Subject: New combination floor nozzle

We supply cylinder vacuum cleaners to several brands. We need one combination floor nozzle for all of them, with a carpet setting and a hard-floor setting that the user changes by foot. Plan on 300,000 a year.

On carpet it must glide easily and pick up threads and pet hair, which should end up in the bag and not on the nozzle. On hard floors nothing that could scratch may touch the floor, even when someone leans on the head with 100 N. Crumbs up to 2.5 mm must get in from the front. In either setting it should clean to within 5 mm of a skirting board at both sides.

The cleaned path should be at least 240 mm wide, the nozzle at most 310 mm wide, and the mass at most 700 g. The head and its joint, up to where the wand enters, must pass under furniture that stands 90 mm off the floor.

The wand ends in a plain 35 mm tube, which measures 34.6 to 35.2 mm, and needs at least 30 mm of hold. People use it at 25 to 60 degrees above the floor and steer by twisting the wrist, up to 90 degrees each way. For parking, our cleaners have a 1.5 mm steel plate with an open slot 11.5 mm wide, 21 mm across its two prongs. It enters the nozzle from the wand's side.

The hose has a 27 mm bore (573 mm2), and the nozzle should be no narrower anywhere. Blocked, the cleaner pulls 25 kPa.

Changing the setting should take no more than 60 N, with the cleaner running or not, and the setting must hold under the 100 N above. A 150 N stamp on the switch, a 100 N pull on the wand and 5 Nm forcing the joint past its travel must do no harm. Homes and storerooms run from 5 to 35 °C.

# The design

**Two floors that want opposite things**

Carpet wants a hard, smooth sole with narrow lips that press into the pile. A hard floor wants that sole held clear by something soft. So a ring of bristles has to come and go.

I could fix the bristles and raise the sole. But the sole carries the air mouth, so the duct seal would cross another moving joint. I move the bristles instead. They sit in a steel carrier that slides inside the housing. Raised, the tips stand 2.2 mm behind the gliding plane. A stroke of 6.1 mm puts them 3.9 mm beyond it. That leaves room for 2.5 mm crumbs under the lips, and seven gaps in the front strip let them past the bristles.

**A foot stroke that locks itself**

The neck fills the middle of the head, so a pedal must sit beside it. One pedal 80 mm off centre would cock a 273 mm carrier on guides that bear on only about 5 mm of height. I use two rockers, at 80 mm either side, joined by a 4 mm square steel shaft. Either one works both, and four lobes push the carrier. The rear treads, which lower the brush, reach 55 mm from the pin and the front ones 42 mm, each with a flat of the housing under it to match.

Each lobe is 32 mm long and swings 32 degrees. That gives 32 × (1 − cos 32°) = 4.9 mm, and a raised track on the carrier adds the other 1.2 mm. The track rises at 15 degrees while the sole still carries the head, and at only 4 degrees while the bristles lift it. Its crest lies 2.4 mm before the lobe's end position, with a 7 degree flank beyond. Floor load on the bristles then pushes the lobes toward their stop. A separate latch would do the same job with more pieces.

Two springs return the carrier. At 0.58 N/mm and 13.4 mm of compression each gives 8 N raised, and 11 N lowered. The rockers are acetal, which slides well on the steel track.

**The sole: thin sheet, well backed**

A plastic sole would soon be scored by grit. Stainless sheet stays smooth. At 0.5 mm it weighs about 90 g (275 × 83 × 0.5 mm at 7.9 g/cm3). Sheet of 1 mm would stand with less support but add another 90 g, and 688 + 90 = 778 g is past the 700 g allowed. I keep 0.5 mm and let ribs of a moulded channel body stand 0.15 mm behind it.

A cross channel runs out at both sides, so air is drawn along the skirting. It is 6 mm deep at the middle, where most air flows, and just over 2 mm at the ends. Its lips have a 1.1 mm radius. In front of and behind the 71 × 19 mm mouth lies a strip of slant-pile velour, each leaning toward the mouth. Each rolls up threads on one stroke and lets go on the other. Their pegs are unevenly spaced, so the backs can't be fitted the wrong way; the pile must be glued on to suit.

**A neck that doesn't tip the head**

A hinge at the rear edge is simplest, but it lies behind the sole's contact with the carpet, so the wand's weight would lift the front lip. I put the pivot over the mouth, 20 mm above the floor. The front lip touches about 21.5 mm ahead of it, so drag tips the head only above a friction of 21.5/20, about 1.1.

From this pivot a link runs back to a 37 mm roller, which takes the wand's weight. A knuckle tilts 45 degrees on the roller's axle. An elbow bent by 20 degrees turns in the knuckle's collar, so the wand covers 20 to 65 degrees. A straight spigot would only spin when the wrist twists; the bend turns that twist into steering.

The socket guides the wand for 34 mm and then tapers at 1.5 degrees. A 35.2 mm tube wedges at 35 mm depth, a 34.6 mm one at 46 mm. A lug on the link's side leaves a 1.8 mm gap round an 11 mm neck for the parking plate.

**Air through moving joints**

The link's duct starts 60 × 17 mm, about 1,000 mm2. The elbow is the duct's narrowest place. Its 31.2 mm bore loses a little to draft and still keeps over 700 mm2.

Rubber seals would add drag to joints that must move freely. I lap round faces with 0.2 mm gaps instead and accept some leakage. Blocked suction bends the 2 mm roof of the link, 69 mm wide at the fork: 0.025 × 69² / (2 × 2²) = 15 MPa with both edges held, or 22 MPa if they give; polypropylene yields at about 30 MPa.

**Making 300,000 a year**

Housing, rear cover, channel body, link, knuckle, roller and elbow are injection moulded in polypropylene, which is light and tough. Walls are mostly 2 mm, with draft and cored bosses. The link, knuckle and pedals need side slides. The velour backs are ABS, which stakes and glues well.

The sole and the 0.6 mm galvanised carrier are blanked, drawn and then pierced, so they have sloping walls and rounded corners. The axle is cold headed, and the pedal shaft is cut from square bar. The springs are coiled, and a split acetal ring holds the elbow.

Bristle strips in steel backs, ISO 2338 pins and thread-forming 3.5 × 16 screws are bought.

**Order of assembly**

Snap the rear cover onto the housing. Join elbow, ring and knuckle, place them with the roller in the fork, and press in the axle. Slide the neck under the housing's hood. Fit the pedals, their pins and the shaft. With the housing on its back, drop in the carrier with its strips crimped, then the springs. The channel body closes the neck's bearings and takes two screws. The sole, with its lifters staked on, takes the last four.

**Check against the brief**

*Size and mass.* Met. The nozzle is 280 mm wide (at most 310) and its channel about 273 mm (at least 240), ending 3.5 mm from the sides in either setting (at most 5). Mass is 688 g of the 700, with springs and bristles counted as solid. The highest point, at the socket's mouth with the neck laid down, is 77.5 mm up, under the 90.

*Wand and air.* Met: 35 to 46 mm of hold against 30, 20 to 65 degrees (about 2 degrees less on hard floors) against 25 to 60, and a swivel without stops. From the mouth on, the duct exceeds 700 mm2. Missed in the sole's channel, which brings only about 240 mm2 to the mouth from its two sides; on carpet the rest of the air must come through the pile. A full channel would be 6 × 573 / 240 = 14 mm deep, which raises the neck's pivot by 8 mm and lets the head tip at a friction of 21.5/28, under 0.8. So before release the buyer has to say whether the 573 mm2 must hold here on carpet too; if so, sole and neck are redrawn; the model still has the 6 mm channel. The parking plate, 1.5 mm thick and 21 mm across, has a gap of 1.8 by 22 mm. Leakage through the joints, an estimated 155 mm2 of gaps, is to be tested, as are glide, thread pick-up and strength when blocked.

*Scratching.* Unloaded, met by the sole. The hard polypropylene roller always touches the floor; if grit on it leaves marks in trials, it needs a soft tyre, which isn't drawn. The carrier can pitch about its lobes until pads stop it, which leaves just over 3 mm at the front strip. Under 100 N I estimate 2 mm, to be tested.

*Crumbs.* Met at the head's own weight, with just over 3 mm under the lips. With suction pulling the head down, to be tested.

*Foot force.* Missed, by estimate, with the cleaner running. Rear treads as short as the front ones, 42 mm, would take 77 N against 60; at the very edge, 55 mm out, it is 77 × 42 / 55 = 59 N, but amid the grip ribs, 45 mm out, 72 N. Either the rear treads grow to 64 mm, which puts the middle of the ribs 54 mm out, or the lobes get rollers; the model has neither. With it off I expect 27 N at a friction of 0.2, but over 61 N at 0.3, so the tracks need grease, which the assembly doesn't include yet. The easy ramps already help, and steeper ones would make it worse. The force has to be measured, and worked out for the front treads too, and a foot that far back may tip the head, which has to be worked out and tried.

*Holding the setting.* Met by the geometry for the rocker underfoot, since the load drives the lobes toward their stop. The shaft's twist leaves the far rocker short of its stop. Half the peak torque, 77 × 42 / 2 = 1,617 Nmm, would twist it 4.2 degrees, and the crest is only 4.3 degrees from the stop. So the twist at the crest has to be worked out, and the shaft thickened if need be.

*Abuse.* To be tested. A 100 N pull puts about 5 MPa on the ring's catch (24 × 0.8 mm). At the tilt stops 5 Nm acts at 27.5 mm, so 91 N a side and about 4 MPa of contact pressure; bending is worse, an estimated 24 MPa at the hood. A stamp ends on the housing's flats under the treads.

*Cold and heat.* Met by the carrier's guides. Between 20 and 5 °C the housing shrinks about 0.5 mm more than the steel carrier over its width, and the end guides have 0.6 mm a side. Heat only widens that gap. Polypropylene is brittler at 5 °C and softer at 35 °C, so the abuse tests must cover both.

design.py (build123d, millimetres) builds the pieces and their assembly, and ends with product, the parts list, where each made piece names the folder of its shop programs. Its other words: bodies: what moves as one, the first standing still; joins: how the copies of a body hold; joints: a tree, each at 0 in the pose drawn; holds_by: the pair that keeps a setting, or hand, or load; stops: copies that meet at the end of a range; followers: pushed along until they touch; springs: their two ends; order: each copy with the way it comes from, and how far; show: about six seconds of the product at work; stands: false if it is held, hung or bolted down; carries: the load of its use; yearly: how many are made in a year; spec: the ratings, loads, sizes and flows of such a product; turn: leaves its place by turning; tolerances: datums, sizes and fits that matter, by piece. Part 1 of 2:

FILE: design.py
"""The head's pieces are drawn from the front edge (y = 0) and the gliding plane of the sole (z = 0)."""
from functools import cache
from math import acos, asin, atan2, cos, degrees, radians, sin, tan

from build123d import *


wall, draft, play, seal = 2.0, 0.6, 0.25, 0.2  # seal: the gap of the duct's lapped joints

# Housing
width, depth, rim_z = 280, 110.5, -3.5
back_line = [(-2, -26), (65, -36), (113, -33.5)]
crown_r, edge_r = 3000, 4.5
cover_x, cover_y, shoulder_r = 119, depth + 0.1, 1.5
slot_x, hood_y = 38.2, 77
tee_x, tee_z, tee_stem, tee_head = 24.4, -13, 2.4, 5.6
lap_w, lap_l, lap_h = 2.2, 2.6, 4
barb_x, barb_w, barb = 56, 16, 0.8
beam_x, rib_x, rib_z, boss_d, pilot_d, post_bore = 40.3, 99.5, -23, 7.4, 2.8, 4.6

# Sole
sole_t, base_z, hem_z = 0.5, -3.5, -5.6
mouth_y, mouth_w, mouth_h, mouth_r = 39.5, 71, 19, 1
channel_z, lip_w, lip_r = -6, 2.6, 1.1
sole_edge = [(136.5, 12, 3), (137.6, 45, 4), (126.5, 47.5, 4), (126.5, 91, 3), (109, 95, 20)]
channel_edge = [(45, 28.5, 14), (61, 22.3, 20), (150, 19.5), (150, 24), (131.5, 24, 7), (121.5, 41.3, 22), (62, 41.7, 20), (46, 50.5, 12)]
ramp_edge = [(53, 35, 5), (70, 24, 10), (150, 24, 5), (150, 68.3, 5), (45, 68.3, 2)]
ramp_line = [(0, -2.4), (35, -1.2), (80, -3.2)]
skid_x, skid_w, skid_y, skid_line = 89.7, 9, 75.3, [(70, -3), (86, 0), (106, -2.4)]
bead_at, bead_l, bead_w = (65, 35), 7.5, 3.4
inner_screw, outer_screw = (43.8, mouth_y, -7), (114.3, 52, -2.9)
screw_d, screw_l, screw_pitch, head_d, head_h, screw_hole = 3.5, 16, 1.6, 7, 1.3, 4.2
lifter_l, lifter_w, lifter_h, lifter_chamfer, lifter_off = 84, 11.6, 2.8, 2.1, 20.3
velour_l, velour_t, velour_r, velour_wrap = 80, 1, 1.5, 1.8
peg_xs, peg_d, peg_hole, peg_head_d, peg_head_h = (28, -22), 3, 3.2, 5, 1  # uneven, so that each pile can only lean toward the mouth

# Bristles and their carrier
strip_x, front_y, rear_y, strip_w, back_h, rear_back_h, tip_z = 134.3, 7.5, 102.3, 3, 5, 10, -2.2
strip_path = [(strip_x, front_y, 5), (strip_x, 98.5, 8), (112, rear_y, 40)]
front_l, rear_gap, side_end, tuft, rear_lean = 256, 4, 48.5, 1.5, 15
front_notches, rear_notches, tab_w, lug_x, lug_w = [29 * k for k in range(-3, 4)], [22, 104], 7, 84, 10.5
carrier_t, carrier_z, groove_z, flange_z, cup_h, window_x, boss_hole = 0.6, -15.6, -18.9, -8.3, 5, 53, 9.4
back_t, back_z, rear_back_z = 0.3, groove_z + back_h, groove_z + rear_back_h
end_play = 0.5  # more room at the two end guides, where the cold housing shrinks onto the steel

# Foot switch
stroke, swing, lobe_l, nose_r = 6.1, 32, 32, 2.5
travel = stroke + 0.45  # with the lift over the crest
track_z, track_w, ramp_y, crest_y = carrier_z - carrier_t - 2.6, 13.8, 16, 2.4
steep_ramp, easy_ramp, flank = 15, 4, 7
pedal_x, pedal_y, pedal_z = 80, 51.5, track_z - nose_r - lobe_l * cos(radians(swing))
pedal_w, lobe_t, pad_r, rear_pad_r, tread_z, pin_d = 28, 2.8, 42, 55, 4.5, 4  # the rear treads lower the brush and need more leverage
lobe_x, plinth_x = (pedal_w - lobe_t) / 2, pedal_w / 2 - lobe_t - 0.5
shaft_a, shaft_l, shaft_place, shaft_barb = 4, 2 * (rib_x - 1.2), (7.2, 31.2), 0.3  # its place from the pin, brush down
shaft_grip, jaw_t, relief_r = 0.06, 5.5, 1.4
spring_d, spring_wire, spring_coils, spring_free = 12.5, 0.8, 4.5, 29

# Channel body
plate_z, plate_t, back_gap = channel_z - sole_t, 1.6, 0.15
plate_edge = [(131, 13.6, 3), (131, 42, 3), (123.6, 45, 3), (123.6, 89, 3), (108, 92.8, 20)]
girder_x, stop_x, stop_ys, rear_screw = 50, 56.5, (16, 90.5), (inner_screw[0], 83.5, plate_z)
inner_boss_z, outer_boss_z = inner_screw[2] - sole_t - plate_t, outer_screw[2] - sole_t - plate_t
spring_l = outer_boss_z - carrier_z + cup_h
bosses = [(inner_screw, inner_boss_z, -31), (outer_screw, outer_boss_z, -31), (rear_screw, plate_z - plate_t, -33)]  # screw, top, floor of the pilot hole
posts = [(pedal_x, 2 * pedal_y - rear_screw[1], -39.5), (pedal_x, rear_screw[1], -39.5), (120, 21, -25.5), (109, rear_screw[1], -31.5)]  # x, y, floor of the bore

# Neck
pivot_z, barrel_r, barrel_x, trunnion_d, trunnion_l = -20, 12.5, 32, 8, 5.5
duct_top, duct_floor, saddle_z = -52.4, -31.3, -16
rock_down, rock_up, tilt = 3.5, 6, 45
axle_y, axle_z, axle_d, axle_head_d, axle_head_h = 162.5, -18.5, 5, 6.6, 1
fork_x, fork_r, boss_h, bridge_y, bridge_z = 37.5, 16, 4.5, 120, -13
park_ys, park_gap, park_lip, park_neck = (149, 176), 1.8, 3, 11
axle_l, axle_point = 2 * fork_x + boss_h + 1.5, 0.6
knuckle_x, cheek_t, cheek_r, thrust = 34, 3, 17, 0.35
roller_d, roller_l, hub_end = 37, 55, knuckle_x - cheek_t - play
hub_land, gate_pocket = 6, 0.5
knuckle_y, arch_r, arch_z, shell_r, lip_z, gate_rim = 37, 22, -3.7, 50, -6, 1.2
hood_r, duct_end = shell_r + seal + wall, (knuckle_y - wall, -arch_r - 0.3)
collar_d, collar_z, collar_y, spigot_l = 46, -22.5, 59.5, 20
seat_y = collar_y - spigot_l - 0.2
hood_angle, overlap = -1, 3.5
shell_angle, shoulder_angle = hood_angle - overlap, hood_angle + tilt + 0.5
upper_stop, lower_stop = [(4.2, -24.5), (4.1, -32.5)], [(23, -9), (32, -9)]  # faces on the fork's cheeks, from the axle
elbow_d, elbow_bore, elbow_bend, bend_y, bend_r, elbow_l = 40, 31.2, 20, 5, 21, 48
wand_d, wand_guide, wand_l, wand_taper = 35, 34, 48, 1.5  # socket for the standard 35 mm wand: a guide, then a taper that wedges 35.2 to 34.6
ring_d, ring_t, ring_w, ring_y, catch_w, catch_h = 40.2, 1.5, 3, -11, 24, 0.9
hood_z = pivot_z + (duct_top - pivot_z) / cos(radians(rock_up + draft)) - (hood_y - mouth_y) * tan(radians(rock_up + draft))
notch_z = pivot_z + (duct_floor - pivot_z) / cos(radians(rock_down + draft)) + (depth - 0.4 - mouth_y) * tan(radians(rock_down + draft))
slope = tan(radians(draft))
sides = (1, -1)
ALONG_Y = Plane((0, 0, 0), (1, 0, 0), (0, 1, 0))


def outline(points, both=False, grow=0.0):
    """A face through corners (u, v) or (u, v, radius); both: mirrored about the v axis."""
    if both:
        points = [*points, *((-u, *rest) for u, *rest in reversed(points))]
    with BuildSketch() as sketch:
        with BuildLine():
            Polyline([p[:2] for p in points], close=True)
        make_face()
        for u, v, *radius in points:
            if radius:
                fillet(sketch.vertices().sort_by_distance((u, v, 0))[0], *radius)
        if grow:
            offset(amount=grow, kind=Kind.INTERSECTION)
    return sketch.face()


def oblong(u0, u1, v0, v1, *radius):
    return outline([(u0, v0, *radius), (u1, v0, *radius), (u1, v1, *radius), (u0, v1, *radius)])


def disc(d, u=0.0, v=0.0):
    return Pos(u, v) * Face(Wire.make_circle(d / 2))


def segment(arc, to, sink=0.0):
    """The face between an arc through three points and the line v = to."""
    a, b, c = [(u, v - sink) for u, v in arc]
    return Face(Wire([Edge.make_three_point_arc(a, b, c), *Wire.make_polygon([c, (c[0], to), (a[0], to), a], close=False).edges()]))


def prism(face, start, end, lean=0.0, plane=Plane.XY):
    """The face extruded from start to end along the plane's normal, its walls leaning in by lean degrees."""
    solid = Solid.extrude(Pos(Z=start) * face, (0, 0, end - start))
    if lean:
        walls = [f for f in solid.faces() if abs(f.normal_at().Z) < 0.5]
        solid = solid.draft(walls, Plane((0, 0, start), z_dir=(0, 0, end - start)), lean)
    return plane * solid


def across(face, half=200.0):
    """A side view (y, z) extruded to both sides."""
    return prism(face, -half, half, plane=Plane.YZ)


def rounded(solid, radius, way=(0, 0, 1)):
    """The solid with the edges of its largest face toward way rounded."""
    cap = max((f for f in solid.faces() if f.normal_at().dot(Vector(way)) > 0.9), key=lambda f: f.area)
    return solid.solid().fillet(radius, cap.edges())


def pair(shape):
    return [shape, shape.mirror(Plane.YZ)]


def polar(r, angle, y=0.0, z=0.0):
    """A point (y, z) about a cross axis; the angle runs from -z toward +y."""
    return y + r * sin(radians(angle)), z - r * cos(radians(angle))


def turned(point, angle):
    """A point (y, z) turned about the origin, from +y toward +z."""
    return tuple((Rot(Z=angle) * Pos(*point)).position)[:2]


def sector(r, start, end):
    return Face(Wire([Edge.make_line((0, 0), polar(r, start)), Edge.make_three_point_arc(*(polar(r, a) for a in (start, (start + end) / 2, end))),
                      Edge.make_line(polar(r, end), (0, 0))]))


def behind_hood():
    return across(outline([*((hood_y + (z - hood_z) / 4.5, z) for z in (-65, -20)), (130, -20), (130, -65)]))


@cache
def housing_body(inset):
    """The housing's outside, or what lies inset within it."""
    plan = outline([(width / 2, 0, 6 + 2.2 * inset), (width / 2, 107, 5.5), (cover_x, depth, 20)], True, -inset)
    crown = Solid.revolve(Plane.YZ * segment(back_line, 0, -inset), 8, Axis((0, 0, crown_r), (0, 1, 0))).rotate(Axis((0, 0, crown_r), (0, 1, 0)), -4)
    hood_top = hood_z - wall + inset
    hood_side = outline([(8 + 1.5 * inset, -24), (28 + 0.5 * inset, hood_top, 17 - inset), (hood_y + 8, hood_top), (hood_y + 8, -24)])
    hood = across(hood_side) & prism(oblong(inset - slot_x - wall, slot_x + wall - inset, 0, 90), hood_top - 1, -20, -draft)
    ridges = [e for e in hood.edges() if abs(e.center().X) > 30 and e.center().Z < -25 and e.center().Y < hood_y]
    # A plinth under each pedal: its ridge holds the pin down, and the treads land on its flats
    ridge_r, flat = pin_d / 2 + 0.1 + wall, tread_z + wall
    front, rear = ([(18, flat, 3), (r - 6, flat, 2.5), (r - 5, 28)] for r in (pad_r, rear_pad_r))
    ridge = outline([*((-y, *rest) for y, *rest in reversed(front)), (0, -1.18 * ridge_r, ridge_r), *rear], grow=-inset)
    plinth = across(ridge) & prism(oblong(inset - plinth_x, plinth_x - inset, -60, 60), 28, -10, draft)
    with BuildPart() as body:
        add(rounded(prism(plan, rim_z, -45, 1) & crown, edge_r - inset, (0, 0, -1)))
        add(hood.solid().fillet(5 - inset, ridges) - behind_hood())
        add(pair(Pos(pedal_x, pedal_y, pedal_z) * plinth))
    return body.part


def neck_slot():
    return behind_hood() & prism(oblong(-slot_x, slot_x, 60, 130), notch_z, -65, -3)


def pin_saddles():
    """Notches in the side walls of the plinths, which carry the pedals' pins."""
    r = pin_d / 2 + 0.1
    notch = across(outline([(r + 0.2, -8), (r, r, r - 0.05)], True)) & prism(oblong(plinth_x - wall - 0.6, plinth_x, -5, 5), r + 1, -9, -3)
    return [Pos(s * pedal_x, pedal_y, pedal_z) * half for s in sides for half in pair(notch)]


def rim_notches():
    """Air gaps at the ends of the sole, and seats for the rear cover's barbs."""
    return [*pair(prism(oblong(130, 145, 11.3, 48), rim_z + 1, rim_z - 1.5, 3)),
            *pair(prism(oblong(barb_x - barb_w / 2 - 0.5, barb_x + barb_w / 2 + 0.5, depth - barb - 0.1, depth + 2), rim_z + 1, rim_z - wall))]


def make_housing():
    def rib(x0, x1, y0, y1, bottom):
        return pair(prism(oblong(x0, x1, y0, y1), bottom, -65, -draft))

    seat_r, guide, lifted = trunnion_d / 2 + 0.15, strip_w / 2 + carrier_t + 0.3, groove_z - carrier_t
    plinth_ribs = [pedal_x + s * (plinth_x - 1.1) for s in sides]
    with BuildPart() as housing:
        add(housing_body(0))
        shoulder = outline([(cover_x + 0.3, 100), (width / 2 - 0.2, 100), (width / 2 - 0.2, 113.6, 3), (cover_x + 0.3, 116.3)])
        add(pair(prism(shoulder, rim_z, rim_z - 2.4)))
        fillet([e for e in housing.edges(Select.LAST) if e.center().Y > 113.5 and e.center().Z > rim_z - 0.1 and e.length > 10], shoulder_r)
        lap_y = cover_y + lap_l + 0.1  # hooks behind the rear cover's tips
        hook = outline([(cover_x + 0.25, depth - 2), (cover_x + 2.5, depth - 2), (cover_x + 2.5, 115.3), (cover_x - lap_w, 115.9), (cover_x - lap_w, lap_y), (cover_x + 0.25, lap_y)])
        add(pair(prism(hook, rim_z, rim_z - lap_h, draft)))
        add(housing_body(wall), mode=Mode.SUBTRACT)
        with BuildPart():  # ribs, bosses and posts
            add(rib(beam_x - 0.7, beam_x + 0.7, 0, depth, lifted))  # beams beside the neck; the raised carrier rests on them
            for x in plinth_ribs:
                add(rib(x - 0.6, x + 0.6, 0, depth, rib_z))
            (y0, _), (y1, z1) = shaft_place, turned(shaft_place, -swing)
            shaft_sweep = outline([(y0 - 4, 40), (y0 - 3.5, z1 - 3.6, 4), (y1 + 6, z1 - 3.6, 4), (y1 + 6.5, 40)])
            add(Pos(0, pedal_y, pedal_z) * across(shaft_sweep), mode=Mode.SUBTRACT)
            add(rib(rib_x - 0.5, rib_x + 0.5, 0, depth, lifted))
            add(rib(rib_x - 0.6, rib_x + 0.6, pedal_y + 4, pedal_y + 18, carrier_z - 1.8))  # keeps the lowered shaft in place endways
            for _, y, _ in (inner_screw, rear_screw):
                add(rib(beam_x, rib_x, y - 0.6, y + 0.6, rib_z))
            add(rib(rib_x, width / 2, outer_screw[1] - 0.5, outer_screw[1] + 0.5, rib_z))
            # Guides that take the brush's drag on the walls of the carrier's groove
            add(rib(plinth_ribs[0] - 0.6, plinth_ribs[0] + 0.6, 0, front_y - guide, back_z + travel))
            add(rib(rear_notches[1] - 0.6, rear_notches[1] + 0.6, rear_y + guide, depth, back_z + travel))
            add(rib(strip_x + guide + end_play, width / 2, outer_screw[1] - 0.6, outer_screw[1] + 0.6, back_z + travel))
            # One rib shuts each trunnion's seat, and one stops the neck as it is slid in
            add(rib(barrel_x + 0.8, beam_x, mouth_y - 0.7, mouth_y + 0.7, pivot_z - seat_r))
            add(rib(barrel_x + 4.2, beam_x, mouth_y - seat_r - 1.6, mouth_y - seat_r - 0.3, lifted))
            for x, y, top in [*((x, y, top) for (x, y, _), top, _ in bosses), *((x, y, plate_z - plate_t) for x, y, _ in posts)]:
                add(pair(prism(disc(boss_d, x, y), top, -45, -draft)))
            add(housing_body(wall / 2), mode=Mode.INTERSECT)
        for (x, y, _), top, floor in bosses:
            add(pair(prism(disc(pilot_d, x, y), top, floor, draft)), mode=Mode.SUBTRACT)
        for x, y, floor in posts:
            add(pair(prism(disc(post_bore, x, y), plate_z, floor, draft)), mode=Mode.SUBTRACT)
        for x in (pedal_x - lobe_x, pedal_x + lobe_x):  # slots for the lobes
            add(pair(prism(oblong(x - lobe_t / 2 - 0.3, x + lobe_t / 2 + 0.3, pedal_y - 9, pedal_y + 30), -30, -40)), mode=Mode.SUBTRACT)
        add(pin_saddles(), mode=Mode.SUBTRACT)
        add(neck_slot(), mode=Mode.SUBTRACT)
        # T-ribs that carry the rear cover
        tee = outline([(tee_stem / 2, -1), (tee_stem / 2, 2.3), (tee_head / 2, 2.3), (tee_head / 2, 4.3, 0.6)], True)
        add(pair(prism(Pos(tee_x, depth) * tee, rim_z, tee_z, draft)))
        add(rim_notches(), mode=Mode.SUBTRACT)
    return housing.part


def wing(inset):
    """One wing of the rear cover, or what lies inset within it."""
    section = outline([(slot_x + 0.2, -rim_z), (cover_x, -rim_z), (cover_x, 27.5), (slot_x + 0.2, 29.5)], grow=-inset)
    blank = prism(section, cover_y, 140, 1, ALONG_Y)
    blank &= prism(segment([(36, 132.3), (78, 127.3), (122, 117)], 100, inset), 0, -40)
    return blank.solid().fillet(5 - inset, [e for e in blank.edges() if e.length > 60 and e.center().Y > depth + 2])


def lap_notches():
    return pair(prism(oblong(cover_x - lap_w - 0.25, cover_x + 1, -rim_z - 1, lap_h - rim_z + 0.05), cover_y + lap_l, cover_y + 12, -3, ALONG_Y))


def make_rear_cover():
    with BuildPart() as cover:
        add(pair(wing(0)))
        add(prism(oblong(-slot_x - 1, slot_x + 1, cover_y, cover_y + wall), rim_z - 1, -23))
        add(prism(oblong(-slot_x - 1, slot_x + 1, -rim_z, wall - rim_z), cover_y, cover_y + 4.3, 1, ALONG_Y))
        add(pair(wing(wall)), mode=Mode.SUBTRACT)
        for half, start in ((tee_stem / 2, 0), (tee_head / 2, wall)):
            add(pair(prism(oblong(tee_x - half - 0.15, tee_x + half + 0.15, cover_y + start, cover_y + 5), rim_z, tee_z)), mode=Mode.SUBTRACT)
        add(lap_notches(), mode=Mode.SUBTRACT)
        catch = outline([(cover_y, rim_z), (cover_y - barb, rim_z - 1.5), (cover_y - barb, rim_z - wall), (cover_y, rim_z - wall)])
        add(pair(Pos(barb_x) * across(catch, barb_w / 2)))
    return cover.part


def channel_floor(t, to):
    """All between the level to and the channel's arched floor, sunk by t."""
    return prism(segment([(-152, -1.5), (0, channel_z), (152, -1.5)], to, t), -200, 200, plane=Plane.XZ)


@cache
def sole_form(t):
    """The solid under the sole's outer face (t = 0) or under its inner face (t = sole_t)."""
    def within(lean):
        return t * tan(radians(45 - lean / 2))

    def raised(edge, top_line):
        block = prism(outline(edge, grow=-within(35)), 0.2 - t, -5 - t, -35)
        return rounded(block & across(segment(top_line, -12, t)), 1.2 - t)

    def seams(below=5.0):
        return [e for e in form.edges(Select.NEW) if 0.1 < e.center().X < 141.9 and e.center().Y < 99.9 and e.center().Z < below]

    skid = [(skid_x + s * skid_w / 2, y, 2) for s, y in ((-1, skid_y), (1, skid_y), (1, 104), (-1, 104))]
    half = prism(oblong(0, 160, -5, 110), -12, 5)
    with BuildPart() as form:
        add(prism(oblong(0, 142, 0, 100), -10, base_z - t))
        add([raised(ramp_edge, ramp_line), raised(skid, skid_line)])
        fillet(seams(), 0.8 + t)
        add(rounded(prism(outline(channel_edge, True, lip_w - within(30)), -t, -5 - t, -30), lip_r - t) & half)
        fillet(seams(), 0.6 + t)
        add(rounded(prism(outline(channel_edge, True, within(10) + 0.1), 0.6 - t, -8, 10) & channel_floor(t, 5), 0.8 + t, (0, 0, -1)), mode=Mode.SUBTRACT)
        fillet([e for e in form.edges(Select.NEW) if 0.1 < e.center().X < 149.9 and e.center().Z > -t - 0.01], lip_r - t)
        bead = Pos(bead_at) * outline([(bead_l / 2, -bead_w / 2, 1.5), (bead_l / 2, bead_w / 2, 1.5)], True, -within(40))
        add(rounded(prism(bead, -3.9 - t, -7, -40), 1.2 - t))
        fillet(seams(), 0.8 + t)
        for x, y, z in (inner_screw, outer_screw):
            add(rounded(prism(disc(head_d + 0.8 + 2 * within(30), x, y), z - t, z + 2.2, -30), 0.6 + t, (0, 0, -1)), mode=Mode.SUBTRACT)
            fillet(seams(), 1.1 - t)
        add(prism(outline(sole_edge, True, -t), channel_z - 3.5, 2, 3), mode=Mode.INTERSECT)
        fillet([e for e in form.edges(Select.NEW) if e.bounding_box().min.Z > hem_z and e.center().X > 0.1], 0.9 - t)
        mirror(about=Plane.YZ)
    return form.part


def sole_holes():
    """(x, y, z, diameter) of the holes for screws and pegs."""
    pegs = [(s * x, mouth_y + s * lifter_off, base_z, peg_hole) for s in sides for x in peg_xs]
    return [(s * x, y, z, screw_hole) for s in sides for x, y, z in (inner_screw, outer_screw)] + pegs


def make_sole_plate():
    with BuildPart() as sole:
        add(sole_form(0))
        add(sole_form(sole_t), mode=Mode.SUBTRACT)
        add(prism(oblong(-150, 150, 0, 100) - oblong(-120, 120, 16, 60), hem_z, -10), mode=Mode.SUBTRACT)
        with BuildSketch():
            with Locations((0, mouth_y)):
                RectangleRounded(mouth_w, mouth_h, mouth_r)
            add([disc(d, x, y) for x, y, _, d in sole_holes()])
        extrude(amount=-10, mode=Mode.SUBTRACT)
    return sole.part


def lifter_pad(inset, length=velour_l):
    """The velour's outside, or what lies inset within it."""
    return across(oblong(inset - lifter_w / 2, lifter_w / 2 - inset, -10, velour_t - inset, velour_r - inset), length / 2)


def make_lifter_back(staked=True):
    with BuildPart() as back:
        with BuildSketch():
            Rectangle(lifter_l, lifter_w)
            with Locations((lifter_l / 2 - 11, 0), (11 - lifter_l / 2, 0)):
                ends = Circle(11, mode=Mode.PRIVATE)
            add([*ends.faces(), oblong(-velour_l / 2, velour_l / 2, -lifter_w, lifter_w)], mode=Mode.INTERSECT)
        extrude(amount=lifter_h + velour_t - 0.1)
        chamfer(back.faces().sort_by(Axis.Z)[0].edges().filter_by(Axis.X), lifter_chamfer)
        fillet(back.faces().sort_by(Axis.Z)[-1].edges().filter_by(GeomType.CIRCLE), 1)
        add(across(oblong(-lifter_w, lifter_w, 0, 5), velour_l / 2 + 0.15) - Pos(Z=lifter_h) * lifter_pad(velour_t, lifter_l), mode=Mode.SUBTRACT)
        tail = 0 if staked else peg_head_h * (peg_head_d / peg_d) ** 2
        add([prism(disc(peg_d, x), 0, -sole_t - tail) for x in peg_xs])
        if staked:
            add([prism(disc(peg_head_d, x), -sole_t, -sole_t - peg_head_h) for x in peg_xs])
    return back.part


def make_lifter_velour():
    with BuildPart() as velour:
        add(lifter_pad(0))
        add(lifter_pad(velour_t), mode=Mode.SUBTRACT)
        split(bisect_by=Plane.XY.offset(velour_t - velour_wrap))
    return velour.part


def make_screw():
    with BuildPart() as screw:
        add(rounded(prism(disc(head_d), 0, head_h), 0.4))
        add(prism(disc(screw_d), 0, -screw_l))
        chamfer(screw.edges().sort_by(Axis.Z)[0], 0.7)
        with BuildSketch(Plane.XY.offset(head_h)):  # six-lobe socket T15
            Circle(1.65)
            with PolarLocations(1.8, 6):
                Circle(0.6, mode=Mode.SUBTRACT)
        extrude(amount=-1.2, mode=Mode.SUBTRACT)
    return screw.part

def funnel():
    """The passage from the mouth into the saddle in which the neck's barrel turns."""
    inside = barrel_x + seal
    flare = prism(outline([(mouth_w / 2 + 1, plate_z + 1.5), (inside, plate_z - 5), (inside + 0.1, pivot_z)], True), -60, -20, plane=Plane.XZ)
    with BuildPart() as passage:
        add(flare & prism(oblong(-mouth_w / 2, mouth_w / 2, mouth_y - mouth_h / 2, mouth_y + mouth_h / 2), plate_z + 1, pivot_z, draft))
        add(across(disc(2 * (barrel_r + seal), mouth_y, pivot_z), inside) & prism(oblong(-40, 40, 20, 60), plate_z - 5, pivot_z))
    return passage.part

def saddle_pockets():
    return [prism(oblong(-barrel_x, barrel_x, mouth_y + s * 11.6 - 0.6, mouth_y + s * 11.6 + 0.6), plate_z, plate_z - 5, draft) for s in sides]


def make_channel_body():
    def backing(x0, x1, y0, y1, z):
        return prism(oblong(x0, x1, y0, y1), plate_z, z - sole_t - back_gap, draft)

    def standing(side, x0, x1):
        return across(side) & prism(oblong(x0, x1, 0, 100), under, -30, draft)

    under, r, front, rear = plate_z - plate_t, trunnion_d / 2 + 0.15, plate_edge[0][1], plate_edge[-1][1]
    with BuildPart() as body:  # the right half
        add(prism(outline([(0, front), *plate_edge, (0, rear)]), under, plate_z))
        for window in (oblong(-9, 35, 68, 83, 3), oblong(62, 76, 28, 78, 3), oblong(95, 104, 28, 78, 3)):
            add(prism(window, under, plate_z), mode=Mode.SUBTRACT)
        # Saddle for the barrel, and a fork that takes the trunnion's push and pull
        add(prism(oblong(-1, barrel_x + 1, mouth_y - barrel_r - 1, mouth_y + barrel_r + 1), under, saddle_z, draft))
        fork = outline([(barrel_r + 1, under), (barrel_r + 0.9, saddle_z), (r + 3, pivot_z - r + 0.3), (r + 0.8, pivot_z - r + 0.3),
                        (r + 0.03, pivot_z - 2), (r, pivot_z + r, r - 0.05)], True)
        add(standing(Pos(mouth_y) * fork, barrel_x + seal, barrel_x + 3.6))
        end_wall = outline([(barrel_x + 1, under), (mouth_w / 2 + 2.6, under), (barrel_x + 3, plate_z - 6.5), (barrel_x + 1, plate_z - 6.5)])
        add(prism(end_wall, -mouth_y - mouth_h / 2, mouth_h / 2 - mouth_y, plane=Plane.XZ))
        # A girder ties the saddle to the screws and to the pads on which the lowered carrier stops
        add([prism(oblong(barrel_x + 1, girder_x, y - 0.8, y + 0.8), under, saddle_z, draft) for y in (mouth_y - 10, mouth_y + 10)])
        girder = outline([(front + 1.4, under), (front + 1.8, under - 3), (mouth_y - 11, saddle_z), (mouth_y + 11, saddle_z), (pedal_y + 4, under - 4),
                          (pedal_y + 12, under - 4), (pedal_y + 20, saddle_z), (rear - 4, under - 3), (rear - 0.5, under)])
        add(standing(girder, girder_x - 1.1, girder_x + 1.1))
        add([prism(oblong(girder_x, stop_x + 2.5, y - 1.5, y + 1.5), under, carrier_z + travel) for y in stop_ys])
        # Ribs behind the sole: under its flats, its ramp, the skid and the front lip
        add([backing(-1, plate_edge[0][0] - 4, front + 0.1, front + 1.4, base_z), backing(-1, 112, rear - 3.6, rear - 2.2, base_z), backing(-1, 40, 64, 65.4, base_z),
             backing(57, 111, rear_screw[1] - 0.8, rear_screw[1] + 0.8, base_z)])
        add([backing(x - 0.7, x + 0.7, y0, y1, base_z) for x in (12, 37) for y0, y1 in ((front + 1, 22.5), (56, 65))])
        add([backing(x - 0.8, x + 0.8, 66, rear - 3, base_z) for x in (57, pedal_x, skid_x, 111)])
        add([backing(x - 0.8, x + 0.8, 50, 67, 0) & across(segment(ramp_line, -12, sole_t + back_gap)) for x in (57, pedal_x, skid_x)])
        add(backing(skid_x - 0.8, skid_x + 0.8, skid_y + 2, rear - 2.2, 1) & across(segment(skid_line, -12, sole_t + back_gap)))
        (x0, y0, _), (x1, y1) = channel_edge[1:3]
        lip = Pos(x0, y0 - lip_w / 2) * Rot(Z=degrees(atan2(y1 - y0, x1 - x0)))
        add(lip * backing(8, 68, -0.55, 0.55, 0))
        # The sole's floor lies on this land at either end of the mouth
        add(prism(oblong(-1, mouth_w / 2 + 1.6, mouth_y - mouth_h / 2 + 0.6, mouth_y + mouth_h / 2 - 0.6), plate_z, 0) & channel_floor(sole_t + 0.05, -12))
        # Screw pads. Sockets set the body on the inner and rear bosses; the outer pads seat the springs
        x, y, z = inner_screw
        add(prism(disc(13.6, x, y), under, inner_boss_z))
        add(prism(disc(11.4, x, y), z - sole_t, 0), mode=Mode.SUBTRACT)
        for (x, y, _), top, _ in bosses[::2]:
            add(prism(disc(boss_d + 4, x, y), top, top - 3, draft) - prism(disc(boss_d + 0.3, x, y), top, top - 3, -5))
        x, y, z = outer_screw
        add(prism(disc(spring_d + 4.2, x, y), plate_z, z - sole_t, 1))
        add(prism(disc(spring_d + 0.8, x, y), under, outer_boss_z, 1), mode=Mode.SUBTRACT)
        add([prism(disc(screw_hole, x, y), 0, -11) for (x, y, _), _, _ in bosses], mode=Mode.SUBTRACT)
        split(bisect_by=Plane.YZ)
        mirror(about=Plane.YZ)
        add([funnel(), *saddle_pockets()], mode=Mode.SUBTRACT)
    return body.part


def sheet_section(points):
    """The carrier's thickness about a middle line through corners (u, z, radius)."""
    with BuildSketch() as sketch:
        with BuildLine():
            FilletPolyline([p[:2] for p in points], radius=[p[2] for p in points[1:-1]])
            offset(amount=carrier_t / 2)
        make_face()
    return sketch.face()


def track(inset):
    """The top of the carrier's beads in side view: a steep ramp while the sole still carries the head, an easy one while the brush lifts it, a crest, and the flank that keeps the lobe set."""
    crest_z = pedal_z + lobe_l + nose_r / cos(radians(flank)) - crest_y * tan(radians(flank)) - stroke
    rise, steep, easy = track_z - crest_z, tan(radians(steep_ramp)), tan(radians(easy_ramp))
    run = (rise - easy * (ramp_y - crest_y)) / (steep - easy)
    hump = [(crest_y - rise / tan(radians(flank)), track_z, 10), (crest_y, crest_z, 6), (ramp_y - run, track_z - run * steep, 10), (ramp_y, track_z, 4)]
    return Pos(pedal_y) * outline([(-60, 0), (-60, track_z), *hump, (60, track_z), (60, 0)], grow=-inset)


@cache
def carrier_sheet():
    """The carrier as drawn, before it is trimmed and pierced: a groove round a plate with two spring cups and four beads."""
    u, top, low = (strip_w + carrier_t) / 2, carrier_z - carrier_t / 2, groove_z - carrier_t / 2
    section = sheet_section([(-4.5, top), (-u, top, 1.2), (-u, low, 1), (u, low, 1), (u, back_z - 1, 2), (u + 2.7, flange_z, 1.2), (u + 5, flange_z)])

    def face_of_plate(t):
        def hollow(face, lean):
            edge = Face(face.outer_wire().offset_2d(t * tan(radians(45 - lean / 2)))) if t else face
            return prism(edge, carrier_z - t, carrier_z - cup_h - t, lean)

        with BuildPart() as bead:
            add(hollow(oblong(-track_w / 2, track_w / 2, 14, 96, 6), 42))
            add(across(track(carrier_t - t)), mode=Mode.INTERSECT)
            fillet(bead.edges(Select.NEW), 1.2 + t)
        with BuildPart() as under:
            add(prism(outline(strip_path, True, -4), -25, carrier_z - t))
            add(pair(rounded(hollow(disc(26, *outer_screw[:2]), 48), 1.2 + t, (0, 0, -1))), mode=Mode.SUBTRACT)
            add([Pos(s * pedal_x + k * lobe_x) * bead.part for s in sides for k in sides], mode=Mode.SUBTRACT)
            fillet([e for w in under.faces().sort_by(Axis.Z)[-1].inner_wires() for e in w.edges()], 1.8 - t)
        return under.part

    with BuildPart() as sheet:
        add(face_of_plate(0))
        add(face_of_plate(carrier_t), mode=Mode.SUBTRACT)
        sweep(Plane((strip_x, 50, 0), (1, 0, 0), (0, -1, 0)) * section, outline(strip_path, True).outer_wire())
    return sheet.part


def carrier_windows():
    """Corners of what is punched out of the carrier's plate."""
    def corners(x0, x1, y0, y1, r):
        return [(x0, y0, r), (x1, y0, r), (x1, y1, r), (x0, y1, r)]
    r = boss_hole / 2
    return [corners(-window_x, window_x, 14, 95, 3),
            *(corners(s * 104, s * 129, y0, y1, 5) for s in sides for y0, y1 in ((14, 36), (68, 93))),
            *(corners(s * x - r, s * x + r, y - r, y + r, r - 0.2) for s in sides for x, y, _ in (outer_screw, *posts[:2]))]


def tabs():
    """For each tab: its place, the top of the back that it is folded over, and where it ends across the groove, folded and open."""
    return [*((Pos(x, front_y) * Rot(Z=180), back_z, -1.3, 3.4) for x in front_notches[::3]),
            *((Pos(s * x, rear_y), rear_back_z, -0.5, 5.8) for s in sides for x in rear_notches)]


def make_carrier(closed=True):
    edge = strip_w / 2 + carrier_t + 0.15
    u = (strip_w + carrier_t) / 2
    with BuildPart() as carrier:
        add(carrier_sheet())
        with BuildSketch(Plane.XY.offset(-25)):  # trimmed outline: a flat rear flange with two lugs, and the tabs
            add(outline(strip_path, True, edge))
            add(oblong(-112, 112, rear_y, rear_y + 5.2))
            add([oblong(s * lug_x - lug_w / 2, s * lug_x + lug_w / 2, rear_y, rear_y + 5.8) for s in sides])
            add([at * oblong(-tab_w / 2 - 1.2, tab_w / 2 + 1.2, edge, 6) for at, *_ in tabs()], mode=Mode.SUBTRACT)
            if not closed:
                add([at * oblong(-tab_w / 2, tab_w / 2, 0, end) for at, _, _, end in tabs()])
            add([outline(w) for w in carrier_windows()], mode=Mode.SUBTRACT)
        extrude(amount=25, mode=Mode.INTERSECT)
        if closed:
            add([at * prism(oblong(-tab_w / 2, tab_w / 2, 0, 3), back_z - 1.5, 0) for at, *_ in tabs()], mode=Mode.SUBTRACT)
            add([at * across(sheet_section([(u, back_z - 1.9), (u, top + carrier_t / 2, 0.9), (end, top + carrier_t / 2)]), tab_w / 2) for at, top, end, _ in tabs()])
    return carrier.part


def strip_run(front):
    """The line of the front strip or of the right one."""
    keep = oblong(-front_l / 2, front_l / 2, 0, 20) if front else oblong(rear_gap / 2, 150, side_end, 120)
    return Wire((outline(strip_path, True).outer_wire() & prism(keep, -1, 1)).edges())


def along(run, section):
    return Solid.sweep(Plane(run @ 0, (run % 0).cross(Vector(0, 0, -1)), run % 0) * section, run)


def bristle_root(run, top):
    return along(run, outline([(strip_w / 2 - back_t, groove_z + back_t, 0.5), (strip_w / 2 - back_t, top)], True))


def make_strip_back(front):
    run, top = strip_run(front), back_z if front else rear_back_z
    with BuildPart() as back:
        add(along(run, outline([(strip_w / 2, groove_z, 0.8), (strip_w / 2, top, 0.28)], True)))
        add(bristle_root(run, top), mode=Mode.SUBTRACT)
    return back.part


def make_bristles(front):
    run, (notches, top, lean) = strip_run(front), (front_notches, back_z, 0) if front else (rear_notches, rear_back_z, rear_lean)
    count, tufts = round(run.length / tuft), []
    spots = [(run @ ((k + 0.5) / count), run % ((k + 0.5) / count)) for k in range(count)]
    with BuildPart() as bristles:
        add(bristle_root(run, top))
        for at, way in spots:  # the rear and side tufts lean toward the sole
            if all(abs(at.X - x) > (tab_w + tuft) / 2 for x in notches):
                inward = Vector(0, 0, 1).cross(way) * tan(radians(lean))
                root = Plane(at + (0, 0, top), way, (0, 0, 1)) * Face.make_rect(tuft - 0.35, strip_w)
                tufts.append(Solid.extrude(root, (inward + (0, 0, 1)) * (tip_z - top)))
        add(tufts)
    return bristles.part


def make_spring():
    with BuildPart() as spring:
        with BuildSketch():
            Circle(spring_d / 2)
            Circle(spring_d / 2 - spring_wire, mode=Mode.SUBTRACT)
        extrude(amount=spring_l)
    return spring.part


def pedal_side(inset, hem=12):
    """The pedal's cap from the side at mid swing, or what lies inset within it. Each tread lies level when it is down."""
    def half(reach):
        tip_y, tip_z = turned((reach, tread_z), -swing / 2)
        return [(*turned((pad_r / 2, tread_z), -swing / 2), 16), (tip_y, tip_z, 2.5), (tip_y + (hem - 4.6) / 25, tip_z + hem - 4.6)]

    return outline([(0, hem), *((-y, *rest) for y, *rest in reversed(half(pad_r))), (0, -7.2, 14), *half(rear_pad_r)], grow=-inset)


def pedal_holes():
    """The hole for the pin, and the seat that grips the shaft between solid jaws. The shaft snaps in under a barb; a round relief eases the rear jaw's root."""
    a, w = shaft_a / 2, (shaft_a - shaft_grip) / 2
    ledge, root = w - 2 * relief_r - 0.1, -a - relief_r - 0.1
    seat = outline([(-w, -a), (ledge, -a), (ledge, root, relief_r), (w, root, relief_r), (w, a),
                    (a - shaft_barb, a), (a - shaft_barb, a + 0.1), (a + 0.1, a + 1), (-a - 0.6, a + 1), (-w, a + 0.1)])
    return [across(disc(pin_d - 0.08), pedal_w / 2), across(Rot(Z=-swing / 2) * Pos(shaft_place) * seat, pedal_w / 2)]


def make_pedal():  # at mid swing
    y, z = shaft_place
    jaw_y = y + shaft_a / 2 + jaw_t
    with BuildSketch() as lobe:  # brush down
        add(outline([(-7, 6), (-nose_r + 0.03, lobe_l + 0.4), (0, z + 2.4), (y + 1, z + 2.4), (y + 1, z + 2.8), (jaw_y, z + 2.8, 1), (jaw_y + 8.4, 8)]))
        add(disc(2 * nose_r, 0, lobe_l))
    inside = pedal_w / 2 - lobe_t
    with BuildPart() as pedal:
        add([across(pedal_side(0), pedal_w / 2), across(Rot(Z=-swing / 2) * lobe.face(), pedal_w / 2)])
        for s, r in ((s, r) for s, reach in ((-1, pad_r), (1, rear_pad_r)) for r in range(reach - 16, reach, 4)):  # grip ribs
            y, z = turned((r, tread_z + 0.5), -swing / 2)
            add(across(disc(2.4, s * y, z), pedal_w / 2 - 2))
        add(across(pedal_side(wall, 50)) & prism(oblong(-inside, inside, -60, 60), -9, 50, -draft), mode=Mode.SUBTRACT)
        add(pedal_holes(), mode=Mode.SUBTRACT)
    return pedal.part


def make_pedal_pin():  # ISO 2338
    with BuildPart() as pin:
        add(prism(disc(pin_d), 0, pedal_w))
        chamfer(pin.edges().filter_by(GeomType.CIRCLE), 0.4)
    return pin.part


def make_pedal_shaft():
    with BuildPart() as shaft:
        Box(shaft_l, shaft_a, shaft_a)
    return shaft.part


def link_plan():
    return outline([(barrel_x, 20), (barrel_x, 55), (fork_x, 62), (fork_x, 200)], True)


def about_axle(r, angle):
    return polar(r, angle, axle_y, axle_z)


def under_hood(inset, points):
    """A side view of the link: a straight roof runs into a hood that is round about the axle, so that the knuckle's shell always lies against it; points close it."""
    r, top = hood_r - inset, duct_top + inset
    valley_z = top - (axle_y - 0.75 * r - mouth_y) * slope
    angle = -degrees(acos((axle_z - valley_z) / r))
    with BuildSketch() as side:
        add(outline([about_axle(r, angle), about_axle(r, hood_angle), *points]))
        add(Pos(axle_y, axle_z) * sector(r, angle, hood_angle))
        fillet(side.vertices().sort_by_distance((*about_axle(r, angle), 0))[0], 4 + inset)
    return side.face()


def link_duct():
    """All that lies between the link's side walls, from the barrel rearward."""
    floor, lip = duct_floor - wall, axle_z + lip_z
    lip_angle = -degrees(acos(-lip_z / (arch_r + seal)))
    side = under_hood(wall, [about_axle(hood_r + 9, hood_angle), (215, -85), (215, 5), (139.2, 5), (139.2, bridge_z - wall + 0.1), (129.5, bridge_z - wall), (129.5, lip + 0.15),
                             about_axle(arch_r + seal, lip_angle), about_axle(arch_r + seal, lip_angle + 5.5), (123, lip - wall - 0.2, 8), (114, floor + 74 * slope, 10),
                             (mouth_y + 8, floor), (mouth_y + 8.7, duct_top + wall)])
    inner, taper = knuckle_x + thrust + 0.2, 0.009
    plan = outline([(barrel_x - wall - 0.2, 30), (barrel_x - wall, 56), *((inner + (y - axle_y) * taper, y) for y in (63, 220))], True)
    ribs = [prism(oblong(x - 0.8, x + 0.8, 1 - bridge_z, 1 - lip), 129, 136.2, draft, ALONG_Y) for x in (-18, -6, 6, 18)]  # back the lip against suction
    return (across(side) & prism(plan, -90, 10)) - ribs


def link_window():
    side = outline([(mouth_y - 9.2, 0), (mouth_y - 8.7, duct_top + wall, 8.6), (mouth_y + 8.7, duct_top + wall), (mouth_y + 9.2, 0)])
    return across(side) & prism(oblong(wall - barrel_x - 0.2, barrel_x - wall + 0.2, 20, 60), 0, -55, draft)


def parking_lug():
    """The cored lug by which the nozzle hangs in the cleaner's holder."""
    front, rear = park_ys
    plate = outline([(front, -12.5, 1), (155, -12), (158, -8.5, 3), (167, -8.5, 1), (169, -10.5), (rear, -10.8, 1), (rear - 1, -27, 2), (front + 10, -27, 2)])
    end, half = rear - park_lip - wall, park_neck / 2 - wall
    pocket = outline([(front + 4, axle_z + half), (end, axle_z + half), (end, axle_z - half), (front + 9, axle_z - half)])
    return prism(plate, -fork_x, -fork_x - boss_h, 0, Plane.YZ) - prism(pocket, -fork_x, -fork_x - boss_h, -1, Plane.YZ)


def parking_slot():
    """The gap round the lug's neck, which widens rearward to lead the holder in."""
    front, rear = park_ys
    gap = prism(oblong(-fork_x - park_gap, -fork_x, -axle_z - 11, -axle_z + 11), front, 215, -draft, ALONG_Y)
    return gap - prism(oblong(-50, -30, -axle_z - park_neck / 2, -axle_z + park_neck / 2), front, rear - park_lip, draft, ALONG_Y)


def make_neck_link():
    stops = [(axle_y + y, axle_z + z) for y, z in (upper_stop[1], upper_stop[0])], [(axle_y + y, axle_z + z) for y, z in lower_stop]
    (tail_y, tail_z), front, rear = stops[1][1], mouth_y - barrel_r, mouth_y + barrel_r
    side = under_hood(0, [*stops[0], (axle_y + 4.3, axle_z - 19, 2), (axle_y + 19, tail_z, 3), (tail_y, tail_z), (tail_y + 0.1, tail_z + 2.5, 2),  # the stop tails
                          about_axle(fork_r, 139), about_axle(fork_r, -152), (139, bridge_z), (bridge_y + 0.3, bridge_z), (bridge_y, axle_z + lip_z - 1.3),
                          (113, duct_floor + 73 * slope, 8), (rear + 0.2, duct_floor + barrel_r * slope), (rear, pivot_z), (front, pivot_z), (front + 1.8, duct_top, 10.5)])
    with BuildPart() as link:
        add(across(side, fork_x))
        fillet([e for e in link.edges() if abs(e.center().X) > barrel_x and e.center().Z < duct_top and 60 < e.center().Y < axle_y - 5], 2)
        add([across(disc(2 * barrel_r, mouth_y, pivot_z), barrel_x), across(disc(2 * fork_r, axle_y, axle_z), fork_x)])
        add(prism(link_plan(), -90, 10), mode=Mode.INTERSECT)
        y, z = about_axle(hood_r, hood_angle - 9)  # keeps the hood's edge off the shell under suction
        add(prism(oblong(-knuckle_x, knuckle_x, y - 0.8, y + 0.8), z + 0.5, z - 4, 1))
        add(link_duct(), mode=Mode.SUBTRACT)
        add(link_window(), mode=Mode.SUBTRACT)
        add(prism(segment([(-knuckle_x, 139.2), (0, 136.2), (knuckle_x, 139.2)], 139.3), bridge_z + 1, bridge_z - wall - 0.2), mode=Mode.SUBTRACT)
        for y, z in ((127.7, bridge_z - 3), (126.3, axle_z + lip_z - 0.2)):  # stepped pockets
            add(pair(prism(oblong(1.3, fork_x - 2.3, bridge_y + 1.9, y), bridge_z, z, 1)), mode=Mode.SUBTRACT)
        add(pair(prism(disc(trunnion_d, mouth_y, pivot_z), barrel_x, barrel_x + trunnion_l, 0, Plane.YZ)))
        add(pair(prism(disc(trunnion_d / 2, mouth_y, pivot_z), barrel_x + trunnion_l, barrel_x, 0, Plane.YZ)), mode=Mode.SUBTRACT)
        add(rounded(prism(disc(12, axle_y, axle_z), fork_x, fork_x + boss_h, 0, Plane.YZ), 1, (1, 0, 0)))  # axle boss
        add(parking_lug())
        add(parking_slot(), mode=Mode.SUBTRACT)
        add(across(disc(axle_d - 0.08, axle_y, axle_z)), mode=Mode.SUBTRACT)
    return link.part


def knuckle_duct():
    """The flat passage over the roller, open to the front, where the shell's edge is bevelled."""
    inside = shell_r - wall
    with BuildSketch() as side:
        add(outline([(-40, -inside - 7), polar(inside, 2), (0, -arch_r - 1), (0, lip_z), (-40, lip_z)]))
        add(sector(inside, 0, 80) & outline([(0, -60), (duct_end[0], -60), duct_end, (0, -arch_r)]))
        Circle(arch_r, mode=Mode.SUBTRACT)
    x = knuckle_x - cheek_t
    return across(side.face()) & prism(outline([(x + 22 * slope, -42), (x - 60 * slope, 40)], True), -60, 0)


def elbow_seat():
    """The collar's bore, with a chamfer and a notch that leads the ring's catch to its window."""
    def cone(grow, length):
        return prism(disc(elbow_d + 2 * seal + 2 * grow, 0, -collar_z), collar_y, collar_y - length, degrees(atan2(grow + 0.1, length)), ALONG_Y)
    notch = cone(catch_h + 0.2, 3) & prism(oblong(-catch_w / 2 - 0.4, catch_w / 2 + 0.4, 0, collar_y), collar_z, -60)
    return prism(disc(elbow_d + 2 * seal, 0, -collar_z), collar_y, seat_y, draft, ALONG_Y) + cone(0.5, 0.8) + notch


def knuckle_bore():
    """The seat of the elbow and the throat that joins it to the flat passage."""
    y, roof_z = duct_end[0], -((shell_r - wall) ** 2 - duct_end[0] ** 2) ** 0.5
    with BuildSketch() as side:
        add(outline([(0, -arch_r - 1), (y - 1, -arch_r - 1), (y - 1, roof_z + 0.2), (y + 0.8, roof_z), (seat_y, roof_z - 4), (seat_y, -50), (70, -50), (70, 0), (0, 0)]))
        Circle(arch_r, mode=Mode.SUBTRACT)
    with BuildPart() as bore:
        add(prism(disc(elbow_d - 2, 0, -collar_z), seat_y, 0, draft, ALONG_Y) & across(side.face()))
        add(elbow_seat())
    return bore.part


def stop_lug(inset):
    """The lug on the knuckle's flank, which meets the fork's cheek at either end of the tilt."""
    return outline([*lower_stop, *(turned(p, tilt) for p in reversed(upper_stop))], grow=-inset)

def make_knuckle():
    end_angle = degrees(asin(knuckle_y / shell_r))
    with BuildSketch() as bay:
        add(outline([(0, wall - arch_r), (knuckle_y - wall - 0.3, wall - arch_r), (knuckle_y - wall + 0.3, 25), (-30, 25), (-30, arch_z), (0, arch_z)]))
        Circle(arch_r - wall)
    with BuildSketch() as collar_side:
        add(outline([(0, 5), (0, -21), polar(shell_r - 4, shoulder_angle), polar(hood_r + 0.6, shoulder_angle), (knuckle_y + 0.3, -50), (70, -50), (70, 5)]))
        Circle(arch_r - wall, mode=Mode.SUBTRACT)
    with BuildPart() as knuckle:
        with BuildSketch(Plane.YZ):
            add([sector(shell_r, shell_angle, end_angle), sector(arch_r, -80, 0), disc(2 * cheek_r)])
            add(outline([polar(shell_r, end_angle), (knuckle_y + 0.2, collar_z), (knuckle_y, -11.5), polar(cheek_r, 136), polar(cheek_r, -119.4), polar(arch_r, -80), (0, -10)]))
        extrude(amount=knuckle_x, both=True)
        x = knuckle_x - cheek_t
        add(across(bay.face()) & prism(oblong(-x, x, -40, 40), 0, -25, draft) + prism(oblong(-x, x, -40, 40), 0, 30, -draft), mode=Mode.SUBTRACT)
        add(prism(disc(collar_d, 0, -collar_z), 0, collar_y, 0, ALONG_Y) & across(collar_side.face()))
        add(knuckle_duct(), mode=Mode.SUBTRACT)
        add(knuckle_bore(), mode=Mode.SUBTRACT)
        window = oblong(-catch_w / 2 - 1.2, catch_w / 2 + 1.2, collar_y + ring_y - 0.3, collar_y + ring_y + ring_w + 0.05)
        add(prism(window, collar_z - 10, -50, -1), mode=Mode.SUBTRACT)  # for the ring's catch
        add(across(oblong(-arch_r - gate_rim, 1.5 - arch_r, arch_z - 1.6, arch_z), 6))  # takes the gate, clear of the sealing face
        add(pair(prism(stop_lug(0), knuckle_x, fork_x, 0, Plane.YZ) - prism(stop_lug(wall), knuckle_x, fork_x, 0, Plane.YZ)))
        add(pair(prism(disc(12), knuckle_x, knuckle_x + thrust, 0, Plane.YZ)))
        add(across(disc(axle_d + play)), mode=Mode.SUBTRACT)
    return knuckle.part


def elbow_mouth():
    """The plane of the wand socket's mouth, its normal pointing outward."""
    y, z = polar(bend_r, 180 - elbow_bend, bend_y, -bend_r)
    return Plane((0, y, z), (1, 0, 0), (0, cos(radians(elbow_bend)), -sin(radians(elbow_bend)))).offset(elbow_l)


def elbow_cores():  # both cores draw along the socket's axis
    """The passages from the spigot and from the socket."""
    mouth, inlet, guide_d = elbow_mouth(), ALONG_Y.offset(-spigot_l).location, wand_d + play
    mitre = Plane((0, bend_y + bend_r * tan(radians(elbow_bend / 2)), 0), (1, 0, 0), mouth.z_dir + (0, 1, 0))
    bore = prism(disc(elbow_bore), -spigot_l, 25, 0, ALONG_Y).split(mitre, Keep.BOTTOM)
    throat = prism(disc(elbow_bore - 0.1), 1 - wand_l, -100, draft, mouth)
    with BuildPart() as spigot:
        add(Solid.make_loft([(inlet * disc(elbow_bore - 0.2)).wire(), (Pos(mouth.z_dir * 50) * inlet * disc(elbow_bore - 1.4)).wire()]) & bore)
        add(prism(disc(elbow_bore + 3.6), -spigot_l, 4 - spigot_l, 26, ALONG_Y))
    with BuildPart() as socket:
        add(prism(disc(guide_d), -wand_guide, 0, -draft, mouth))
        add(prism(disc(guide_d), -wand_guide, -wand_l, wand_taper, mouth))
        add([throat.split(mitre, Keep.TOP), throat & bore])
        crest = wand_d / 2 + 0.1  # six ribs steady the wand in the drafted guide
        rib = prism(outline([(crest, -wand_guide - 2), (crest, -4), (crest + 0.6, -1), (crest + 0.6, -wand_guide - 2)]), -0.75, 0.75, plane=Plane.XZ)
        add([mouth.location * Rot(Z=angle) * rib for angle in range(0, 360, 60)], mode=Mode.SUBTRACT)
    return spigot.part, socket.part


def make_elbow(bored=True):
    with BuildPart() as elbow:
        add(prism(disc(elbow_d), 0, -spigot_l, draft, ALONG_Y))
        chamfer(elbow.faces().sort_by(Axis.Y)[0].edges(), 0.6)
        add(prism(disc(elbow_d), 0, bend_y, 0, ALONG_Y))
        revolve(ALONG_Y.offset(bend_y) * disc(elbow_d), Axis((0, bend_y, -bend_r), (-1, 0, 0)), elbow_bend)
        add(prism(disc(elbow_d), 0, -elbow_l, 0, elbow_mouth()))
        for core in elbow_cores() if bored else ():
            add(core, mode=Mode.SUBTRACT)
        # A groove in which the ring can sink by its catch's height, between two grooves that catch grit and throttle the leak
        floor = ring_d / 2 - ring_t - catch_h - 0.15
        for start, end in ((ring_y - 5, ring_y - 2.8), (ring_y - 0.05, ring_y + ring_w + 0.05), (ring_y + ring_w + 2.8, ring_y + ring_w + 5)):
            revolve(outline([(floor, start, 0.4), (floor + 5, start - 0.25), (floor + 5, end + 0.25), (floor, end, 0.4)]), Axis.Y, mode=Mode.SUBTRACT)
    return elbow.part


def make_retaining_ring():
    r = ring_d / 2
    with BuildPart() as ring:
        with BuildSketch(Plane.XZ):
            add(outline([(r - 1, 0), (r, 0), (r + catch_h, 1.6), (r + catch_h, ring_w), (r - 1, ring_w)]))
        revolve(axis=Axis.Z)
        add(prism(oblong(-catch_w / 2, catch_w / 2, 0, ring_d), 0, ring_w), mode=Mode.INTERSECT)
        with BuildSketch():
            Circle(r)
            Circle(r - ring_t, mode=Mode.SUBTRACT)
            add(oblong(-3, 3, -ring_d, 0), mode=Mode.SUBTRACT)
        extrude(amount=ring_w)
    return ring.part


def make_roller():
    r, end, bore = roller_d / 2, roller_l / 2, (axle_d + play) / 2
    with BuildPart() as roller:
        with BuildSketch(Plane.XZ) as half:
            with BuildLine():
                ThreePointArc((r, 0), (r - 0.4, end / 2), (r - 1.1, end))
                Polyline((r - 1.1, end), (r - 3.1, end), (r - 3.4, 1.2), (10.3, 1.2), (10, end + 1.4), (8.7, end + 1.4), (8.4, 1.2), (4.9, 1.2), (4.55, hub_end),
                         (bore + (hub_end - hub_land) * slope, hub_end), (bore, hub_land), (bore, 0), (r, 0))
            make_face()
            fillet(half.vertices().sort_by_distance((r, end, 0))[0], 1.5)
        revolve(axis=Axis.Z)
        add(prism(oblong(0, 6, -1.5, 1.5), hub_end - gate_pocket, hub_end), mode=Mode.SUBTRACT)  # sinks the gate's scar
        mirror(about=Plane.XY)
    return roller.part


def make_axle():
    with BuildPart() as axle:
        add(rounded(prism(disc(axle_head_d), 0, axle_head_h), 0.4))
        add(prism(disc(axle_d), 0, -axle_l))
        chamfer(axle.edges().sort_by(Axis.Z)[0], axle_point)
    return axle.part


lift = -(axle_z + collar_z + elbow_mouth().origin.Z) + elbow_d / 2 * cos(radians(elbow_bend))
head = Pos(Z=lift)
pedal_at, pivot_at, axle_at = [0, pedal_y, lift + pedal_z], [0, mouth_y, lift + pivot_z], [0, axle_y, lift + axle_z]
collar_at = [0, axle_y + collar_y, lift + axle_z + collar_z]

if __name__ == "__main__":
    pedal, spring, screw, back, velour = make_pedal(), make_spring(), make_screw(), make_lifter_back(), make_lifter_velour()
    (right_back, left_back), (right_bristles, left_bristles) = pair(make_strip_back(False)), pair(make_bristles(False))
    assembly = Compound(children=[
        head * make_housing(),  # Housing-1
        head * make_rear_cover(),  # Rear cover-1
        head * make_sole_plate(),  # Sole plate-1
        head * make_channel_body(),  # Channel body-1
        *[head * Pos(0, mouth_y + s * lifter_off, base_z) * Rot(Z=90 - 90 * s) * back for s in sides],  # Lifter back
        *[head * Pos(0, mouth_y + s * lifter_off, base_z + lifter_h) * Rot(Z=90 - 90 * s) * velour for s in sides],  # Lifter velour
        *[head * Pos(s * x, y, z) * screw for (x, y, z), _, _ in bosses for s in sides],  # Screw
        head * make_carrier(),  # Carrier-1
        head * make_strip_back(True),  # Front strip back-1
        head * make_bristles(True),  # Front bristles-1
        head * right_back,  # Right strip back-1
        head * right_bristles,  # Right bristles-1
        head * left_back,  # Left strip back-1
        head * left_bristles,  # Left bristles-1
        *[head * Pos(s * outer_screw[0], outer_screw[1], carrier_z - cup_h) * spring for s in sides],  # Spring
        *[Pos(pedal_at) * Pos(s * pedal_x) * Rot(X=-swing / 2) * pedal for s in sides],  # Pedal
        *[Pos(pedal_at) * Pos(s * pedal_x - pedal_w / 2) * Rot(Y=90) * make_pedal_pin() for s in sides],  # Pedal pin
        Pos(pedal_at) * Rot(X=-swing) * Pos(0, *shaft_place) * make_pedal_shaft(),  # Pedal shaft-1
        head * make_neck_link(),  # Neck link-1
        Pos(axle_at) * make_knuckle(),  # Knuckle-1
        Pos(axle_at) * Rot(Y=90) * make_roller(),  # Roller-1
        Pos(axle_at) * Pos(fork_x + boss_h) * Rot(Y=90) * make_axle(),  # Axle-1
        Pos(collar_at) * make_elbow(),  # Elbow-1
        Pos(collar_at) * Pos(Y=ring_y) * Rot(X=-90) * make_retaining_ring(),  # Retaining ring-1
    ])


def made(folder, material, finish, **more):
    return {"folder": folder, "material": material, "finish": finish, **more}


def strip_brush(side, height, size):
    name = f"strip brush, nylon bristles in a {strip_w} x {height} steel back, {size}"
    return {f"{side} strip back": {"bought": name, "material": "galvanised steel DX51D", "finish": "zinc steel"},
            f"{side} bristles": {"bought": name, "material": "PA6", "finish": "#141416 plastic"}}


black, up, cross = "#1c1c1f plastic", [0, 0, 1], [-1, 0, 0]
backs = [f"{side} strip back-1" for side in ("Front", "Right", "Left")]
strips = backs + [f"{side} bristles-1" for side in ("Front", "Right", "Left")]
product = {
    "name": "Combination vacuum floor nozzle",
    "yearly": 300000,
